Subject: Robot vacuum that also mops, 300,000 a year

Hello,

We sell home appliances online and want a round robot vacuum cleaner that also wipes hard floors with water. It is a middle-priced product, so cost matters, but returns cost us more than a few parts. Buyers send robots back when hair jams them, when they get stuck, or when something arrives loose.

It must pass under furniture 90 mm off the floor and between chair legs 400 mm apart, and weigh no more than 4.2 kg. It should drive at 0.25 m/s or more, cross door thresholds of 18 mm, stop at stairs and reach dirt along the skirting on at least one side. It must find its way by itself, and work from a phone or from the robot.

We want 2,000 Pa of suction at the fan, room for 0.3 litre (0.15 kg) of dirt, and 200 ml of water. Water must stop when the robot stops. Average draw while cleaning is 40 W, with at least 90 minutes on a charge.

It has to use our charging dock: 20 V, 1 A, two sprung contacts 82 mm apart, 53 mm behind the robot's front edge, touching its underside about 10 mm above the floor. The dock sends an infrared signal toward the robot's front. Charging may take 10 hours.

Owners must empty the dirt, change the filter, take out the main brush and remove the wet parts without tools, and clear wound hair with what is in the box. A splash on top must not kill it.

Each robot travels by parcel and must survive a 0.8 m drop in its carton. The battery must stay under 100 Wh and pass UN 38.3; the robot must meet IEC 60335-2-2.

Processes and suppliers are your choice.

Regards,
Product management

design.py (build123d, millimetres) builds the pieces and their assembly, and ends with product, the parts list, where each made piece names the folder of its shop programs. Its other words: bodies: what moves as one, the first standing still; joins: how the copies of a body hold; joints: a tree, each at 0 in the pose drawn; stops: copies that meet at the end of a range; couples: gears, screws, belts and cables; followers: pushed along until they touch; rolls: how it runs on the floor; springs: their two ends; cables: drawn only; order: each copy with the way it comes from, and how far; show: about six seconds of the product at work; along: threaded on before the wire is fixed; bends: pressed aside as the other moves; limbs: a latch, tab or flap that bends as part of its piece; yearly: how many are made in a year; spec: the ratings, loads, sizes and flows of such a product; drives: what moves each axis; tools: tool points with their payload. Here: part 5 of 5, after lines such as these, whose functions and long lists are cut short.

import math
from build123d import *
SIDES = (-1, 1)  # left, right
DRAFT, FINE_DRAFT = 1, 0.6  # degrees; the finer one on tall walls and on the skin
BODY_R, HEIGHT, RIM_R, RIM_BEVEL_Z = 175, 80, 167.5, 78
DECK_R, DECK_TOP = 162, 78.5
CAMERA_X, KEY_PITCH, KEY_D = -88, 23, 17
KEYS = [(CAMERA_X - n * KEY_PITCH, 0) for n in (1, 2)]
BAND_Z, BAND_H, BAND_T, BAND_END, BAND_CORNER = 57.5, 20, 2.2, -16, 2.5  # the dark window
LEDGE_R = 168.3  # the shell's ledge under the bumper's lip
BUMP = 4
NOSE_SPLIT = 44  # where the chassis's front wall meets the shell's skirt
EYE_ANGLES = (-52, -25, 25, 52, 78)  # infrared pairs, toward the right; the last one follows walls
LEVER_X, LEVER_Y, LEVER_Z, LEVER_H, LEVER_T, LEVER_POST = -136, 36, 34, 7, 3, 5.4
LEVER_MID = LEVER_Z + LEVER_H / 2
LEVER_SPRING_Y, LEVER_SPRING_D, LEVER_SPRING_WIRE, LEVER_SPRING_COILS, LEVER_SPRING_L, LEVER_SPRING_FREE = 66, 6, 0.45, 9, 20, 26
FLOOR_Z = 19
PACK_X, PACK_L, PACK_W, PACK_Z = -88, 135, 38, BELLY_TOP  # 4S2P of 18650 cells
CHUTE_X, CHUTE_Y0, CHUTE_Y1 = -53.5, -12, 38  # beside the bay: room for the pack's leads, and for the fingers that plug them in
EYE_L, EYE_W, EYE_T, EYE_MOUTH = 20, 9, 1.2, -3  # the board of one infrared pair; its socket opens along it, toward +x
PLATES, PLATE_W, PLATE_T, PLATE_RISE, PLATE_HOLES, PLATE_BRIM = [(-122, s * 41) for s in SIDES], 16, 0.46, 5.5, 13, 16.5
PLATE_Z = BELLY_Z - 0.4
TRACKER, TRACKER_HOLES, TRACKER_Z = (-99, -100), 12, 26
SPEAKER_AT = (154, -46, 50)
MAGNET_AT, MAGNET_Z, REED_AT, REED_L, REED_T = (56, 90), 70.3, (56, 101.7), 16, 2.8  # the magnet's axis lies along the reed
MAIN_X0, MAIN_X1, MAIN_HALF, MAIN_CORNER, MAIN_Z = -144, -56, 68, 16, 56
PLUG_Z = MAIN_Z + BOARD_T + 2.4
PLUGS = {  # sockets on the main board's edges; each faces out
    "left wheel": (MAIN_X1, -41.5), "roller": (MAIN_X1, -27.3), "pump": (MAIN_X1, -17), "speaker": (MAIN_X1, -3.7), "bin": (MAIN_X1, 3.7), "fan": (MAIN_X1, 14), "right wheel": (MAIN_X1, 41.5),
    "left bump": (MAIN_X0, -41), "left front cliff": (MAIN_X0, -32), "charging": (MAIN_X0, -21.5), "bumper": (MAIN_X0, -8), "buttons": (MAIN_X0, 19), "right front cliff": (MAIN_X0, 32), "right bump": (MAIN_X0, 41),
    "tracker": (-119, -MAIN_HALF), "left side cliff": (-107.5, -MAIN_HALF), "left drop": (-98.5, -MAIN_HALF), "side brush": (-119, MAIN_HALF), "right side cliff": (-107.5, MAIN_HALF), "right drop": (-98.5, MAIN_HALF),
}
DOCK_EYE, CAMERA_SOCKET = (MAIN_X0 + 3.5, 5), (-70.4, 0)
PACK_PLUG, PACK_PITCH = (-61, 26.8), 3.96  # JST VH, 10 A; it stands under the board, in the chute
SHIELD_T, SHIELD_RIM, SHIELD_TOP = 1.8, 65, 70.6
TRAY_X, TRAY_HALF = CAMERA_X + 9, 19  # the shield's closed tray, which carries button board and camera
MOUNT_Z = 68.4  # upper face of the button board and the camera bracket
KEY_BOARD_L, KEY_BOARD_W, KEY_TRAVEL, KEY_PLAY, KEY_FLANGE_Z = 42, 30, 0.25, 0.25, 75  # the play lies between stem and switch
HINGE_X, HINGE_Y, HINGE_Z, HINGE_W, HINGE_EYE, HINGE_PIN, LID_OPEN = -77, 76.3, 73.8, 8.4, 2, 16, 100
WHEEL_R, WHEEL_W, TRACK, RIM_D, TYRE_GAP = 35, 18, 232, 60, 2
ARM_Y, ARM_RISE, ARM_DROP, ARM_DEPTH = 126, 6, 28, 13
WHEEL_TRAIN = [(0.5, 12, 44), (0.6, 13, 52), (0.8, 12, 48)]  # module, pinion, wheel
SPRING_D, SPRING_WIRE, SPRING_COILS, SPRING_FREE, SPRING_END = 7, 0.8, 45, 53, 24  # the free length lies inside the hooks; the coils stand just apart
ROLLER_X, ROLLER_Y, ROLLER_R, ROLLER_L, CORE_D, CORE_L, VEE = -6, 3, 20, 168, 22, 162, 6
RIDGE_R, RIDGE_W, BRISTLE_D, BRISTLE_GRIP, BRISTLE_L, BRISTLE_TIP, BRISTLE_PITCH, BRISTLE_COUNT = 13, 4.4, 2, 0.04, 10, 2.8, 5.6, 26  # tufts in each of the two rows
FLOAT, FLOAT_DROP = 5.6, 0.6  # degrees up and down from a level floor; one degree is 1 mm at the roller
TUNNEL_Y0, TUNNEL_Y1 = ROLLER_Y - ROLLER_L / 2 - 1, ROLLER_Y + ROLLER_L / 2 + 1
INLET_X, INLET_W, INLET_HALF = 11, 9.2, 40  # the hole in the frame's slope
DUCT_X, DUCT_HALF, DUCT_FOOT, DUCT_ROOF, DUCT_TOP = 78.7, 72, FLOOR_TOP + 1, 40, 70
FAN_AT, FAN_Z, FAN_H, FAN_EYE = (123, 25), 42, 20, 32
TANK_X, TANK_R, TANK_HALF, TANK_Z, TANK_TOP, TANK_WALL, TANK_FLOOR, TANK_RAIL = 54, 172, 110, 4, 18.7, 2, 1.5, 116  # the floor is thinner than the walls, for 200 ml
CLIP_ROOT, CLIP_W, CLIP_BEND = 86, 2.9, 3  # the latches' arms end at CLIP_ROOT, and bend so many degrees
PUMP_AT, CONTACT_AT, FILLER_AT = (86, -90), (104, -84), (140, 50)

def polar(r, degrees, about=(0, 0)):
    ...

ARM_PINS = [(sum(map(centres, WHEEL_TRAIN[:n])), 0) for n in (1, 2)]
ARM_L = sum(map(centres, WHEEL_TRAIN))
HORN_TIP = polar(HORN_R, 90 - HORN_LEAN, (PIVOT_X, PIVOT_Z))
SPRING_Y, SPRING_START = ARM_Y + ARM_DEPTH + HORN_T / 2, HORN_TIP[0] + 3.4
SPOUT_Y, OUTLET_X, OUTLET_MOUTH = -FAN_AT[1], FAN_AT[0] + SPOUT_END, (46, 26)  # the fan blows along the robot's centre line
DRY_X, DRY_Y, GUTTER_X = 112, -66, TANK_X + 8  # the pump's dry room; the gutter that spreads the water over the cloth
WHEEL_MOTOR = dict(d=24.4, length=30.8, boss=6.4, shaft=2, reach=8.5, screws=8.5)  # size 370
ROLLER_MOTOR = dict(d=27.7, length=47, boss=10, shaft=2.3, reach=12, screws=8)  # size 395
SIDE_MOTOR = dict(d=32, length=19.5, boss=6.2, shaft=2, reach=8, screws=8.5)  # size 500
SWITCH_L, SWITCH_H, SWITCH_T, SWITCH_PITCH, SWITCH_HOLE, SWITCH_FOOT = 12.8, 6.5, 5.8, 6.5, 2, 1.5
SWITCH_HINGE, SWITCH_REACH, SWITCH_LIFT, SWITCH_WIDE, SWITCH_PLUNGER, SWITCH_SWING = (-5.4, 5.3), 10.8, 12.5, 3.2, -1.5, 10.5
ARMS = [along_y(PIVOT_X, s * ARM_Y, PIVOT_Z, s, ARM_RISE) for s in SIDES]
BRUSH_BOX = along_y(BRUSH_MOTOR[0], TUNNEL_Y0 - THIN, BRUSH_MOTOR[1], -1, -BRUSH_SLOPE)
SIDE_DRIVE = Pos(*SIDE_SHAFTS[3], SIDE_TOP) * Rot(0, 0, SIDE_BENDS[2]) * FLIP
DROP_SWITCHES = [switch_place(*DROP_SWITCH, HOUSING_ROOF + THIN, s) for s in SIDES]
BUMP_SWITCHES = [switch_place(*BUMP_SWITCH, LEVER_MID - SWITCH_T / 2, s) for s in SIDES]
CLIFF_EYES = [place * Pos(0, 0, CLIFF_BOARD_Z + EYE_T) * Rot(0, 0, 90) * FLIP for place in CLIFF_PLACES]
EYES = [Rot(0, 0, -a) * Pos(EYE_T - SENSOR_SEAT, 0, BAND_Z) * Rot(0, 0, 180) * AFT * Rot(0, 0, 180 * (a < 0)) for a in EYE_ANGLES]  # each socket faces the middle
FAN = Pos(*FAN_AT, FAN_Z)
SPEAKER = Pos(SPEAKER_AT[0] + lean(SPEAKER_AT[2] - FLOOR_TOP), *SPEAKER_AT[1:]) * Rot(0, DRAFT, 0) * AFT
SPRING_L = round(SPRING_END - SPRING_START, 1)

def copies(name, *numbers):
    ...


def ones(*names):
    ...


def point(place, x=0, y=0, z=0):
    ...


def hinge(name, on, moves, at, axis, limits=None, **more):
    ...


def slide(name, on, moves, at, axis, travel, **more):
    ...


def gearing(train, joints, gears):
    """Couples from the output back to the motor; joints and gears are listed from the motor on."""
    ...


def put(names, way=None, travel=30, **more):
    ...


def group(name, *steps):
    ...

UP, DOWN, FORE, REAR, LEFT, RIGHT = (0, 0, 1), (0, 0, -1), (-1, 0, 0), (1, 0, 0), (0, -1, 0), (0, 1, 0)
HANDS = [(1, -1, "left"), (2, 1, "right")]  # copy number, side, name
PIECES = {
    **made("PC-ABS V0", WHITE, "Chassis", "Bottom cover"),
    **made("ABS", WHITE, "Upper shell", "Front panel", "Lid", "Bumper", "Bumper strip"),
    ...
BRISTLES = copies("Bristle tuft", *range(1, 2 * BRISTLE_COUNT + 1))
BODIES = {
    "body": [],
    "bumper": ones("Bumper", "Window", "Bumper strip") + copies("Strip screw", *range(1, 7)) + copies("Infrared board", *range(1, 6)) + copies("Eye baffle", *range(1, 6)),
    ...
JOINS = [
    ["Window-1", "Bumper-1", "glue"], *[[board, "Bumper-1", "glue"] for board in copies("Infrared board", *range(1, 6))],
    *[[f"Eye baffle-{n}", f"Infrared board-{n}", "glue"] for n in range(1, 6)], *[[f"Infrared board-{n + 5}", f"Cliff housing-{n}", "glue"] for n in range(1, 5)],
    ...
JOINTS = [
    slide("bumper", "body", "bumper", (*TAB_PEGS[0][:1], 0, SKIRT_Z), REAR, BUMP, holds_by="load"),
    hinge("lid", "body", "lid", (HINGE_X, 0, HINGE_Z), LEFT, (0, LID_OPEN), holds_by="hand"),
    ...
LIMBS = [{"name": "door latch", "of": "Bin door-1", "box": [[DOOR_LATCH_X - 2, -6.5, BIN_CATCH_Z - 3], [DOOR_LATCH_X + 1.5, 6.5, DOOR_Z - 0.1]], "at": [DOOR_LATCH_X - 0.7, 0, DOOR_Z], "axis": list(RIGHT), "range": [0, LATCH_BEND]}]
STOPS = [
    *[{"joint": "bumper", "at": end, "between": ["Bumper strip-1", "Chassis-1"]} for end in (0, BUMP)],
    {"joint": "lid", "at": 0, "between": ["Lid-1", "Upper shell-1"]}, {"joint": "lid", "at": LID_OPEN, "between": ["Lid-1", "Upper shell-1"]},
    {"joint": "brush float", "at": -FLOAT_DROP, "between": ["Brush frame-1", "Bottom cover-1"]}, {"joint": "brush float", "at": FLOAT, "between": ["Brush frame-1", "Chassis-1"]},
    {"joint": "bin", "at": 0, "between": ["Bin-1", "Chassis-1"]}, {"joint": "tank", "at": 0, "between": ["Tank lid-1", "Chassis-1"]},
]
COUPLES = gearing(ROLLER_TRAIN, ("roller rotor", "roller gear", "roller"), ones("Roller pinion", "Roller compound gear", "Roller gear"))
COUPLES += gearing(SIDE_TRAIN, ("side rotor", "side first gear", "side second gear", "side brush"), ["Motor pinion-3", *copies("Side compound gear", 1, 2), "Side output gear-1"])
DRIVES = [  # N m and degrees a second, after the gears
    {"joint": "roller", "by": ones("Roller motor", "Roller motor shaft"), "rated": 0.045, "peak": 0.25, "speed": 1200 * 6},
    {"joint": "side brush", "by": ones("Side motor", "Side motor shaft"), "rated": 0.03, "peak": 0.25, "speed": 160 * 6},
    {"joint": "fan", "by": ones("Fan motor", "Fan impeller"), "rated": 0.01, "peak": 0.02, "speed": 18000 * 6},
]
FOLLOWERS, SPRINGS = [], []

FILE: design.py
for n, s, hand in HANDS:
    arm, mine, cover, housing, lever = ARMS[n - 1], lambda *names: [f"{name}-{n}" for name in names], f"{hand.title()} arm cover-1", f"{hand.title()} wheel housing-1", f"{hand.title()} lever-1"
    shafts = [f"{hand} {name}" for name in ("rotor", "first gear", "second gear", "wheel")]
    gears = mine("Motor pinion", "First wheel gear", "Second wheel gear", "Wheel output gear")
    BODIES |= {
        f"{hand} arm": [cover, *mine("Arm case", "Wheel motor", "Encoder board", "First gear pin", "Second gear pin", "Wheel bearing outer", "Cover bearing outer"),
                        *copies("Arm screw", *range(4 * n - 3, 4 * n + 1)), *copies("Wheel motor screw", 2 * n - 1, 2 * n)],
        shafts[0]: gears[:1] + mine("Wheel motor shaft", "Encoder disc"), shafts[1]: gears[1:2], shafts[2]: gears[2:3],
        shafts[3]: gears[3:] + mine("Wheel bearing inner", "Cover bearing inner", "Wheel hub", "Tyre", "Hub screw"),
        f"{hand} drop switch": mine("Drop switch lever"), f"{hand} lever": [lever], f"{hand} bump switch": mine("Bump switch lever"),
        f"button {n}": mine("Button"), f"key {n}": mine("Key plunger"),
    }
    JOINS += [
        [*mine("Motor pinion", "Wheel motor shaft"), "press"], [*mine("First gear pin", "Arm case"), "press"], [*mine("Second gear pin", "Arm case"), "press"],
        [*mine("Wheel bearing outer", "Arm case"), "press"], [*mine("Cover bearing outer"), cover, "press"], [*mine("Wheel bearing inner", "Wheel output gear"), "press"],
        [*mine("Cover bearing inner", "Wheel output gear"), "press"], [*mine("Tyre", "Wheel hub"), "overmould"],
        [*mine("Lid pin"), "Lid-1", "press"], [*mine("Key switch"), "Button board-1", "solder"],
        [*mine("Frame pin"), "Brush frame-1", "press"], [*mine("Guard wire"), "Brush guard-1", "glue"],
        [*mine("Side gear pin"), "Side gear case-1", "press"], [*mine("Door pin"), "Bin-1", "press"],
    ]
    JOINTS += [
        hinge(f"{hand} suspension", "body", f"{hand} arm", point(arm), RIGHT, (0, ARM_DROP), lifted=True),
        *[hinge(name, f"{hand} arm", name, point(arm, x), LEFT) for name, x in zip(shafts[::-1], (ARM_L, ARM_PINS[1][0], ARM_PINS[0][0], 0))],
        hinge(f"{hand} drop switch", "body", f"{hand} drop switch", point(DROP_SWITCHES[n - 1], *SWITCH_HINGE, SWITCH_T / 2), (0, 0, -s), (0, SWITCH_SWING)),
        hinge(f"{hand} lever", "body", f"{hand} lever", (LEVER_X, s * LEVER_Y, LEVER_MID), (0, 0, -s), (0, 5.5)),
        hinge(f"{hand} bump switch", "body", f"{hand} bump switch", point(BUMP_SWITCHES[n - 1], *SWITCH_HINGE, SWITCH_T / 2), (0, 0, -s), (0, SWITCH_SWING)),
        slide(f"button {n}", "body", f"button {n}", (*KEYS[n - 1], DECK_TOP), DOWN, KEY_PLAY + KEY_TRAVEL, holds_by="hand"),
        slide(f"key {n}", "body", f"key {n}", (*KEYS[n - 1], MOUNT_Z + 5), DOWN, KEY_TRAVEL),
    ]
    clip = s * (TANK_RAIL - CLIP_W - 1.4), s * (TANK_RAIL + 2)
    LIMBS.append({"name": f"{hand} tank latch", "of": "Tank lid-1", "box": [[TANK_X - 1, min(clip), TANK_Z], [CLIP_ROOT, max(clip), FLOOR_Z]],
                  "at": [CLIP_ROOT, s * (TANK_RAIL - CLIP_W / 2), TANK_TOP], "axis": [0, 0, s], "range": [0, CLIP_BEND]})
    STOPS += [{"joint": f"{hand} suspension", "at": 0, "between": [*mine("Arm case"), housing]}, {"joint": f"{hand} suspension", "at": ARM_DROP, "between": [cover, housing]},
              {"joint": f"button {n}", "at": 0, "between": [*mine("Button"), "Front panel-1"]}, {"joint": f"button {n}", "at": KEY_PLAY + KEY_TRAVEL, "between": mine("Button", "Key plunger")}]
    COUPLES += gearing(WHEEL_TRAIN, shafts, gears)
    FOLLOWERS += [{"joint": f"{hand} drop switch", "between": [*mine("Drop switch lever"), cover], "toward": -1}, {"joint": f"{hand} lever", "between": [lever, "Bumper-1"], "toward": -1},
                  {"joint": f"{hand} bump switch", "between": [*mine("Bump switch lever"), lever], "toward": -1}, {"joint": f"key {n}", "between": mine("Key plunger", "Button"), "toward": -1}]
    SPRINGS += [{"copy": f"Wheel spring-{n}", "from": [f"{hand} arm", [SPRING_START, s * SPRING_Y, HORN_TIP[1]]], "to": ["body", [SPRING_START + SPRING_L, s * SPRING_Y, HORN_TIP[1]]]},
                {"copy": f"Bumper spring-{n}", "from": [f"{hand} lever", [LEVER_X + LEVER_T / 2, s * LEVER_SPRING_Y, LEVER_MID]], "to": ["body", [LEVER_X + LEVER_T / 2 + LEVER_SPRING_L, s * LEVER_SPRING_Y, LEVER_MID]]}]
    DRIVES.append({"joint": shafts[3], "by": mine("Wheel motor", "Wheel motor shaft"), "rated": 0.1, "peak": 0.6, "speed": round(math.degrees(250 / WHEEL_R), 1)})  # the controller holds the robot to 250 mm/s, so that it stops at stairs


def wheel_steps(n, s, hand):
    """Builds one arm with its gears and wheel, shuts it into its housing, and screws the finished module into the chassis from below."""
    out, inward, mine = (0, s, 0), (0, -s, 0), lambda *names: [f"{name}-{n}" for name in names]
    return [
        group(f"{hand} wheel", put(mine("Wheel hub")), put(mine("Tyre"), in_place="poured")),  # injected over the hub, in its own mould
        group(f"{hand} arm cover", put(f"{hand.title()} arm cover-1"), put(mine("Cover bearing outer", "Cover bearing inner"), inward)),
        group(f"{hand} arm", put(mine("Arm case")), put(mine("Wheel bearing outer", "Wheel bearing inner"), out), put(mine("First gear pin", "Second gear pin"), out),
              put(mine("Wheel motor", "Wheel motor shaft", "Encoder board", "Encoder disc"), inward, 50), put(copies("Wheel motor screw", 2 * n - 1, 2 * n), out),
              *[put(mine(gear), out, 40) for gear in ("First wheel gear", "Motor pinion", "Wheel output gear", "Second wheel gear")],
              put(f"@{hand} arm cover", out), put(copies("Arm screw", *range(4 * n - 3, 4 * n + 1)), out), put(f"@{hand} wheel", inward, 45), put(mine("Hub screw"), inward, 40)),
        group(f"{hand} module", put(f"{hand.title()} wheel housing-1"), put(mine("Drop switch", "Drop switch lever"), UP), put(mine("Switch screw"), UP), put(f"@{hand} arm", DOWN, 90),
              put(f"{hand.title()} pivot cap-1", DOWN, 40), put(copies("Cap screw", 2 * n - 1, 2 * n), DOWN), put(mine("Wheel spring"), UP)),
        put(f"@{hand} module", DOWN, 90), put(copies("Housing screw", *range(3 * n - 2, 3 * n + 1)), DOWN, 40),
    ]


ORDER = [
    put("Chassis-1"),
    *[step for n in range(1, 5) for step in (group(f"cliff sensor {n}", put(f"Cliff housing-{n}"), put(f"Cliff baffle-{n}", UP), put(f"Infrared board-{n + 5}", UP)), put(f"@cliff sensor {n}", UP, 70))],
    put(copies("Cliff screw", *range(1, 5)), UP, 60),
    put(ones("Floor tracker", "Spring contacts", "Speaker", "Reed switch"), UP, 70), put(copies("Tracker screw", 1, 2), UP, 60),
    put(copies("Charging plate", 1, 2), DOWN), put(copies("Plate screw", *range(1, 5)), DOWN),
    *[step for hand in HANDS for step in wheel_steps(*hand)],
    group("side gearbox cover", put("Side gear cover-1"), put(ones("Side motor", "Side motor shaft"), UP), put(copies("Side motor screw", 1, 2), DOWN), put("Motor pinion-3", DOWN)),
    group("side gearbox", put("Side gear case-1"), put(copies("Side gear pin", 1, 2), UP), put("Side output gear-1", UP, 40), put("Side compound gear-2", UP), put("Side compound gear-1", UP),
          put("@side gearbox cover", UP), put(copies("Side gearbox screw", 1, 2, 3), UP, 40)),
    put("@side gearbox", UP, 70), put(copies("Side gearbox screw", 4, 5, 6), DOWN), put("Felt washer-1", DOWN),
    group("roller cap", put("Roller cap-1"), put("Roller bush-1", LEFT)),
    group("roller", put("Roller core-1"), put("Roller fins-1", in_place="poured"), put(BRISTLES[:BRISTLE_COUNT], (1, 0, -1)), put(BRISTLES[BRISTLE_COUNT:], (-1, 0, 1)),  # the fins are injected over the core
          put("Drive plug-1", LEFT), put("Idle plug-1", RIGHT), put("Roller pin-1", RIGHT), put("@roller cap", RIGHT)),
    group("brush gear cover", put("Brush gear cover-1"), put("Roller gear pin-1", RIGHT)),
    group("brush gearbox", put("Brush gear case-1"), put(ones("Roller bearing outer", "Roller bearing inner"), LEFT), put("Brush gear pin-1", LEFT), put(ones("Roller motor", "Roller motor shaft"), RIGHT), put(copies("Roller motor screw", 1, 2), LEFT),
          put("Roller gear-1", LEFT), put("Roller compound gear-1", LEFT), put("Roller pinion-1", LEFT), put("@brush gear cover", LEFT), put(copies("Brush screw", 1, 2, 3), LEFT)),
    group("brush module", put("Brush frame-1"), put("Frame pin-1", LEFT), put("Frame pin-2", RIGHT), put("@brush gearbox", LEFT, 60), put(copies("Brush screw", 4, 5), RIGHT, 12)),
    put("Inlet duct-1", (1, 0, 1), 40), put("@brush module", path=[[0, 0, -6], [4, 0, -4], [0, 0, -60]]),
    group("intake duct", put("Intake duct-1"), put("Filter seal-1", FORE), put("Duct seal-1", DOWN), put("Fan seal-1", UP)),
    put("@intake duct", UP, 70), put(copies("Duct screw", 1, 2, 3), DOWN),
    group("fan", put(ones("Fan housing", "Fan impeller", "Fan motor", "Fan driver")), put("Outlet duct-1", REAR), put("Exhaust foam-1", REAR)),
    put("@fan", UP, 50), put(copies("Fan screw", 1, 2), UP),
    put(["Bump switch-1", "Bump switch lever-1"], UP, 50), put(["Bump switch-2", "Bump switch lever-2"], UP, 50), put(copies("Switch screw", 3, 4), UP, 50), put(ones("Left lever", "Right lever"), UP, 50),
    put(copies("Lever washer", 1, 2), UP, 40), put(copies("Lever screw", 1, 2), UP, 40), put(copies("Bumper spring", 1, 2), UP, 40),
    group("caster roller", put("Caster roller-1"), put("Caster axle-1", RIGHT)),
    put("Caster fork-1", DOWN, 40), put("Caster stem-1", DOWN, 50), put("@caster roller", DOWN),
    group("camera", put("Camera bracket-1"), put("Camera-1", UP)),
    group("button board", put("Button board-1"), put(["Key switch-1", "Key plunger-1"], UP), put(["Key switch-2", "Key plunger-2"], UP)),
    group("shield", put("Board shield-1"), put(["@camera", "@button board"], UP), put(copies("Tray screw", *range(1, 5)), UP)),
    put("Main board-1", UP), put("@shield", UP), put(copies("Board screw", *range(1, 5)), UP),  # now every lead but the pack's is plugged in, with the robot still open
    group("bin door", put("Bin door-1"), put(ones("Door seal", "Bin magnet"), DOWN)),
    group("filter", put("Filter-1"), put("Filter seal-2", REAR)),
    group("bin", put("Bin-1"), put("@filter", (math.sin(math.radians(DRAFT)), 0, 1), 60), put("@bin door", UP), put("Door pin-1", LEFT), put("Door pin-2", RIGHT)),
    put("@bin", UP, 70),
    group("lid", put("Lid-1"), put("Lid pin-1", LEFT), put("Lid pin-2", RIGHT)),
    group("cleaning tool", put("Tool blade-1"), put("Cleaning tool-1", REAR)),  # injected round the blade, not slid on it
    group("upper shell", put("Upper shell-1"), put("Camera bezel-1", UP), put("Camera glass-1", UP), put(copies("Button seal", 1, 2), UP), put(copies("Button", 1, 2), UP),
          put("@cleaning tool", UP), put("@lid", UP), put("Front panel-1", UP), put(copies("Panel screw", *range(1, 5)), DOWN, 60)),
    put("@upper shell", UP, 70), put(copies("Shell screw", *range(1, 7)), DOWN, 70),
    group("bumper", put("Bumper-1"), put(copies("Infrared board", *range(1, 6)), REAR, 190),
          *[put(f"Eye baffle-{n}", [round(v, 3) for v in (*polar(1, 180 - a), 0)], 10) for n, a in enumerate(EYE_ANGLES, 1)], put("Window-1", FORE, 180)),
    put("@bumper", FORE, 190), put("Bumper strip-1", DOWN), put(copies("Strip screw", *range(1, 7)), DOWN),
    group("battery", put("Battery-1"), put("Battery pad-1", UP)),
    put("@battery", DOWN, 60), put("Bottom cover-1", DOWN), put(copies("Cover screw", *range(1, 11)), DOWN),
    group("guard", put("Brush guard-1"), put("Guard lip-1", DOWN), put(copies("Guard wire", 1, 2), DOWN)),
    put("@roller", turn={"at": [ROLLER_X, TUNNEL_Y0 - 0.5, ROLLER_R], "axis": list(REAR), "angle": -8}, path=[[0, 6.4, -0.9], [0, 0, -50]]), put("@guard", DOWN),
    group("side brush", put(["Side brush hub-1", *copies("Tuft", 1, 2, 3)]), put("Side brush-1", in_place="poured")),  # injected over hub and tufts
    put("@side brush", DOWN), put("Side brush washer-1", DOWN), put("Side brush screw-1", DOWN),
    group("tank lid", put("Tank lid-1"), put("Contact pads-1", UP), put("Tank plug-1", UP)),
    group("pump", put("Pump-1"), put("Inlet hose-1", REAR), put("Outlet hose-1", FORE)),
    group("tank", put("Tank tray-1"), put("@pump", UP), put("@tank lid", UP), *[put([f"Hook tape-{n}", f"Loop tape-{n}"], DOWN) for n in (1, 2, 3)], put("Mop cloth-1", DOWN)),
    put("@tank", REAR, 130),
]


def lead(d, colour, *corners):
    """A cable along straight runs, each corner rounded to 3.2 diameters. A corner is (x, y, z), or (x, y, z, body)."""
    points, bodies = [Vector(tuple(c)[:3]) for c in corners], [(*c, "body")[3] for c in corners]
    runs = [(b - a).normalized() for a, b in zip(points, points[1:])]
    way = [(bodies[0], points[0], runs[0])]
    for body, corner, before, after in zip(bodies[1:], points[1:], runs, runs[1:]):
        reach = 3.2 * d * math.tan(math.radians(before.get_angle(after)) / 2)
        way += [(body, corner - before * reach, before), (body, corner + after * reach, after)] if reach > 0.6 else [(body, corner, (before + after).normalized())]
    way.append((bodies[-1], points[-1], runs[-1]))
    return {"d": d, "finish": f"{colour} rubber", "through": [[body, [round(v, 2) for v in p], [round(v, 3) for v in along]] for body, p, along in way]}

def twin(apart, ends, *corners):
    """Two wires side by side, so far apart, from one socket; each goes on to its own terminal by the points in ends."""
    return [lead(0.8, colour, *[Vector(c) + Vector(apart) * (s / 2) for c in corners], *end) for s, colour, end in zip(SIDES, ("white", "black"), ends)]


def plug(name, out, shift=0):
    """A lead's end in its socket on the main board, and the point so far out in front of it."""
    x, y = PLUGS[name]
    u, v = (1, 0) if x == MAIN_X1 else (-1, 0) if x == MAIN_X0 else (0, math.copysign(1, y))
    x, y = x + shift * abs(v), y + shift * abs(u)
    return (x - u, y - v, PLUG_Z), (x + u * out, y + v * out, PLUG_Z)


def terminal(place, sizes, s, out, body="body"):
    """The point so far behind one of a motor's terminals, and the terminal."""
    return [(*point(place, 0, s * 0.34 * sizes["d"], -sizes["length"] - 1.6 - back), body) for back in (out, 0)]


def eye_lead(k, angle):
    """A loop under the board, which pays out while the bumper is held off to be plugged in; then out through the skirt's notch, and along the bumper to one infrared pair."""
    s, z, r = math.copysign(1, angle), BAND_Z - 7.5 - 1.6 * (abs(angle) // 26), LEDGE_R
    y, low = PLUGS["bumper"][1] + 1.4 * (k - 2), NOSE_SPLIT + 3
    back = MAIN_X0 + 20 - 1.4 * k
    loop = [*plug("bumper", 9, y - PLUGS["bumper"][1]), (MAIN_X0 - 9, y, low), (back, y, low), (back, -y, low), (-r, -y, low, "bumper")]
    along = [(*polar(r, 180 - s * a), z, "bumper") for a in range(9, abs(angle) - 7, 4)]
    return lead(1.2, "black", *loop, *along, *[(*point(EYES[k], x, 0, -1.4), "bumper") for x in (EYE_L / 2 - 2, EYE_MOUTH)])


def cliff_end(k):
    """A lead comes down into its cup, and turns along the board into the socket."""
    return [point(CLIFF_EYES[k], x, 0, -z) for x, z in ((EYE_L / 2 - 2.5, 12), (EYE_L / 2 - 2.5, 1.5), (EYE_MOUTH, 1.5))]


# Supply rails, all on the main board
#   14.4 V, 9.2 A at most: from the pack (protection board, thermistor) by AWG 16 leads, a JST VH plug and a fuse, both for 10 A.
#   Charging: the dock's 20 V, 1 A come from the two plates through a 2 A fuse to a BQ24650, which holds 0.8 A and 16.8 V and watches the thermistor.
#   Motors, 14.4 V, 3 A running and 8.9 A with every drive at its limit: behind a 6 milliohm switch that opens on a held key or when the watchdog resets the controller.
#     The controller reads the pack's voltage: PWM keeps the motors of roller and side brush at 12 V, and holds the wheels' below that, by their Hall sensors, to 0.25 m/s. A low pack sends the robot home.
#   Logic: from the pack through a latch that the front key sets and the controller holds or lets go, or straight from the dock, so that a flat robot wakes there. Off, it draws 35 microamperes.
#   5 V, 0.4 A: pump and amplifier. 3.3 V, 1 A: controller, radio, encoders, sensors, keys. 2.8 V, 0.1 A: camera. 1.1 V, 1.5 A and 1.5 V, 0.2 A: vision processor and its memory.
# Drivers and inputs, each with its own lead and keyed socket (PLUGS)
#   Wheels (1.65 A each, JST PH), roller (3.3 A, Micro-Fit), side brush (0.49 A, JST PH): a DRV8870 bridge each, which limits the current; the controller reads each shunt and stops a jam.
#   Pump (0.12 A, through the spring pins; the only three-way JST GH, so that no switch's lead fits its 5 V): a low-side MOSFET and a diode. Fan (1.8 A): its own driver, with PWM in and speed out.
#   Speaker: PAM8302. Camera: flat cable to the vision processor, with clock and reset.
#   Cliff sensors and infrared pairs: analogue inputs. Floor tracker: SPI. Bump, drop and reed switches, keys: inputs with pull-ups.
#   Each wheel module has one plug, for motor, Hall sensors and drop switch; its leads have the slack to let it hang below the chassis.
#   The pack drops out under the bottom cover, and is plugged in from there, through the chute.
UNDER_Z, OVER_Z, REAR_Z = 66.1, 68.5, 65.6  # leads pass under the hinges' troughs, cross the wheel housings, and run over the ribs at the rear
WHEEL_LEAD_X = -53.8  # a wheel's lead goes down between the main board and the floating roller motor, and stays above the floor's ribs
CLIFF_LEAD_X, CLIFF_LEAD_Y, CLIFF_LEAD_Z = SPRING_END + 10, 132.4, 64.5  # a side cliff sensor's lead runs inboard of the spring's fence, and round behind its post


def outboard(x, y0, y1):
    """The corners of a lead's run across the robot, from the board to a wheel housing."""
    return [(x, y0, UNDER_Z), (x, math.copysign(87, y1), UNDER_Z), (x, math.copysign(100, y1), OVER_Z), (x, y1, OVER_Z)]


FAN_WAY = [*plug("fan", 12), *outboard(-44, 30, 131.4), (42, 131.4, OVER_Z), (100, 97, REAR_Z), (140, 54.4, REAR_Z), point(FAN, *polar(18.5, 60), REAR_Z - FAN_Z)]
CABLES = [
    *[lead(d, colour, (PACK_X + PACK_W / 2 - 0.3, CHUTE_Y0 + 6, z), (PACK_PLUG[0], CHUTE_Y0 + 6, z), (PACK_PLUG[0], PACK_PLUG[1] + k * PACK_PITCH, z), (PACK_PLUG[0], PACK_PLUG[1] + k * PACK_PITCH, MAIN_Z - 2))
      for d, colour, k, z in ((2.4, "red", -1, 31), (1.3, "white", 0, 27.5), (2.4, "black", 1, 24))],
    lead(1.5, "red", *plug("roller", 7, 1.5), (-40, -20, 59), *terminal(BRUSH_BOX, ROLLER_MOTOR, 1, 13, "brush frame")),
    lead(1.5, "black", *plug("roller", 7, -1.5), (-48, -24, 47), *terminal(BRUSH_BOX, ROLLER_MOTOR, -1, 11, "brush frame")),
    *[lead(1, colour, *plug("side brush", 9, s), *terminal(SIDE_DRIVE, SIDE_MOTOR, s, 6)) for s, colour in zip(SIDES, ("red", "black"))],
    *[lead(1.2, colour, *[(x, y, z + rise) for x, y, z in FAN_WAY]) for colour, rise in (("red", -1.3), ("black", 0), ("yellow", 1.3))],  # supply, return, and a sleeve for PWM and speed
    *twin((0, 0, 1), [[(REED_AT[0] - REED_L / 2, REED_AT[1], MAGNET_Z + s / 2)] for s in SIDES],
          *plug("bin", 8.6), *outboard(-47.4, 32, 134.2), (40, 134.2, MAGNET_Z), (40, REED_AT[1], MAGNET_Z)),
    *twin((0, 0, 1), [[(141, SPEAKER_AT[1] + 2 * s, 59), point(SPEAKER, 2 * s, 9, -3.1)] for s in SIDES],
          *plug("speaker", 12), *outboard(-44, -30, -131.4), (42, -131.4, OVER_Z), (100, -95, REAR_Z), (132, -54, REAR_Z)),
    *twin((0, 0, 1), [[(CONTACT_AT[0], CONTACT_AT[1] + 2.5 * s, z) for z in (62 + s / 2, FLOOR_Z + 7.5)] for s in SIDES],
          *plug("pump", 9), *outboard(-47, -34, -134.2), (44, -134.2, OVER_Z), (80, -112, 62)),
    lead(2.2, "grey", *plug("tracker", 9), (-110, -78, 42), (TRACKER[0], -78, TRACKER_Z + 3.6), (TRACKER[0], TRACKER[1] + 8, TRACKER_Z + 3.6)),
    *[lead(0.6, "grey", *plug("buttons", 6.5, k - 2.5), (MAIN_X0 - 6.5, 4.5 + k, MOUNT_Z + 1.5), (MAIN_X0 + 1, 4.5 + k, MOUNT_Z + 1.5)) for k in range(6)],
    lead(0.2, "brown", (CAMERA_X + 5, 0, MOUNT_Z + 0.3), (TRAY_X - 1, 0, MOUNT_Z + 0.3), (TRAY_X - 1, 0, SHIELD_TOP + 0.6), (TRAY_X + 3, 0, SHIELD_TOP + 0.6), (TRAY_X + 3, 0, SHIELD_RIM - 2),
         (TRAY_X - 4, 0, PLUG_Z + 1), (TRAY_X - 4, 0, PLUG_Z - 1.4), (*CAMERA_SOCKET, PLUG_Z - 1.4)),
    *[eye_lead(k, angle) for k, angle in enumerate(EYE_ANGLES)],
    *[lead(0.8, colour, (PUMP_AT[0] + 2 * s, PUMP_AT[1] + 17, 9 - s, "tank"), (PUMP_AT[0] + 2 * s, DRY_Y - 3, 9 - s, "tank"), (CONTACT_AT[0], DRY_Y - 3, 9 - s, "tank"),
           (CONTACT_AT[0], CONTACT_AT[1] - 2.5 * s, 9 - s, "tank"), (CONTACT_AT[0], CONTACT_AT[1] - 2.5 * s, TANK_TOP - 4.4, "tank")) for s, colour in zip(SIDES, ("red", "black"))],
]
for n, s, hand in HANDS:
    arm, back = f"{hand} arm", -WHEEL_MOTOR["length"] - 3.2
    socket, pins, pads = point(ARMS[n - 1], -8.7, 2 * s, back - 4.2), [point(ARMS[n - 1], -8.7, -s * v, back - 4.2) for v in (5, 7)], [point(ARMS[n - 1], 1.5 * t, -10.5 * s, back) for t in SIDES]
    drop, bump = [[point(switches[n - 1], x, -4.6, SWITCH_T / 2) for x in (-5.08, 0)] for switches in (DROP_SWITCHES, BUMP_SWITCHES)]  # common and make
    CABLES += [
        lead(2.4, "black", *plug(f"{hand} wheel", 10.6), (WHEEL_LEAD_X, s * 63, 63), (WHEEL_LEAD_X, s * 65, 45), (socket[0], s * 82, socket[2], arm), (*socket, arm)),
        *twin((1, 0, 0), [[(pin[0], s * 78, pin[2], arm), (*pin, arm)] for pin in pins], *plug(f"{hand} drop", 7), (PLUGS[f"{hand} drop"][0], s * 75, 44), (-58, s * 75, 44)),
        *[lead(0.8, colour, end, (drop[0][0] + 2.6, end[1], end[2] + rise), (drop[0][0] + 2.6, s * 112, end[2] + 3 + rise), (-44, s * 106, end[2] + rise), (pad[0], s * 106, end[2] + rise), (pad[0], s * 98, end[2] + rise),
               (pad[0] - 5, s * 98, 46), (pad[0] - 5, s * 88, 46, arm), (pad[0], s * 88, pad[2], arm), (*pad, arm)) for colour, end, pad, rise in zip(("white", "black"), drop, pads, (0, 1))],
        lead(1.8, "grey", *plug(f"{hand} side cliff", 8), (-106, s * 86, 66), (-92, s * 108, 65), (-46, s * 114, UNDER_Z), (-30.6, s * 116, 69),
             (-30.8, s * CLIFF_LEAD_Y, CLIFF_LEAD_Z), (CLIFF_LEAD_X, s * CLIFF_LEAD_Y, CLIFF_LEAD_Z), (CLIFF_LEAD_X, s * 153, 61.2), *cliff_end(n + 1)),
        lead(1.8, "grey", *plug(f"{hand} front cliff", 7), (MAIN_X0 - 7, s * 32, 44), *cliff_end(n - 1)),
        *twin((0, 1.25 * s, 0), [[(*end[:2], 50.5), end] for end in bump], *plug(f"{hand} bump", 5), (MAIN_X0 - 5, s * 41, 50.5)),
        lead(1.2, ("red", "black")[n - 1], *plug("charging", 6, s), (MAIN_X0 - 6, PLUGS["charging"][1] + s, 49), (-126, s * 26, 49), (PLATES[0][0], s * 40.6, 30), (PLATES[0][0], s * 41, PLATE_Z + PLATE_T)),
    ]

product = {
    "name": "Robot vacuum and mop",
    "yearly": 300000,
    "pieces": PIECES, "bodies": BODIES, "joins": JOINS, "joints": JOINTS, "limbs": LIMBS, "stops": STOPS, "couples": COUPLES, "followers": FOLLOWERS, "springs": SPRINGS,
    "bends": [["Inlet duct-1", "Brush frame-1"], *[[f"Button seal-{n}", f"Button-{n}"] for n in (1, 2)]],
    "rolls": {"along": list(FORE), "wheels": [["left wheel", "Tyre-1"], ["right wheel", "Tyre-2"], ["caster roller", "Caster roller-1"]]},
    "drives": DRIVES, "cables": CABLES,
    "tools": [{"on": "Bin-1", "at": [45, 0, 45], "payload_kg": 0.15}, {"on": "Tank tray-1", "at": [105, 0, 11], "payload_kg": 0.2}],
    "order": ORDER,
    "show": [
        {"move": {"button 2": KEY_PLAY + KEY_TRAVEL}, "seconds": 0.3}, {"move": {"button 2": 0}, "light": True, "seconds": 0.3},
        {"move": {"roll": 300, "roller": 1440, "side brush": 720, "fan": 2880}, "seconds": 2, "steady": True},
        {"move": {"bumper": BUMP, "brush float": FLOAT}, "seconds": 0.3},
        {"move": {"bumper": 0, "brush float": 0, "roll": 200, "roller": 2160, "side brush": 1080, "fan": 4320}, "seconds": 1},
        {"move": {"lid": LID_OPEN}, "seconds": 1}, {"move": {"bin": 60}, "seconds": 1},
    ],
    "spec": {"size": [2 * BODY_R, 2 * BODY_R, HEIGHT], "grams": 3700, "volts": 14.4, "watts": 40,
             "flows": [{"of": "air", "in": [INLET_X, ROLLER_Y, 2 * ROLLER_R - 6], "out": [45, 0, 45]}, {"of": "air", "in": [DUCT_X + 5, 10, 45], "out": [OUTLET_X + 5, 0, FAN_Z + FAN_H / 2]}]},
}
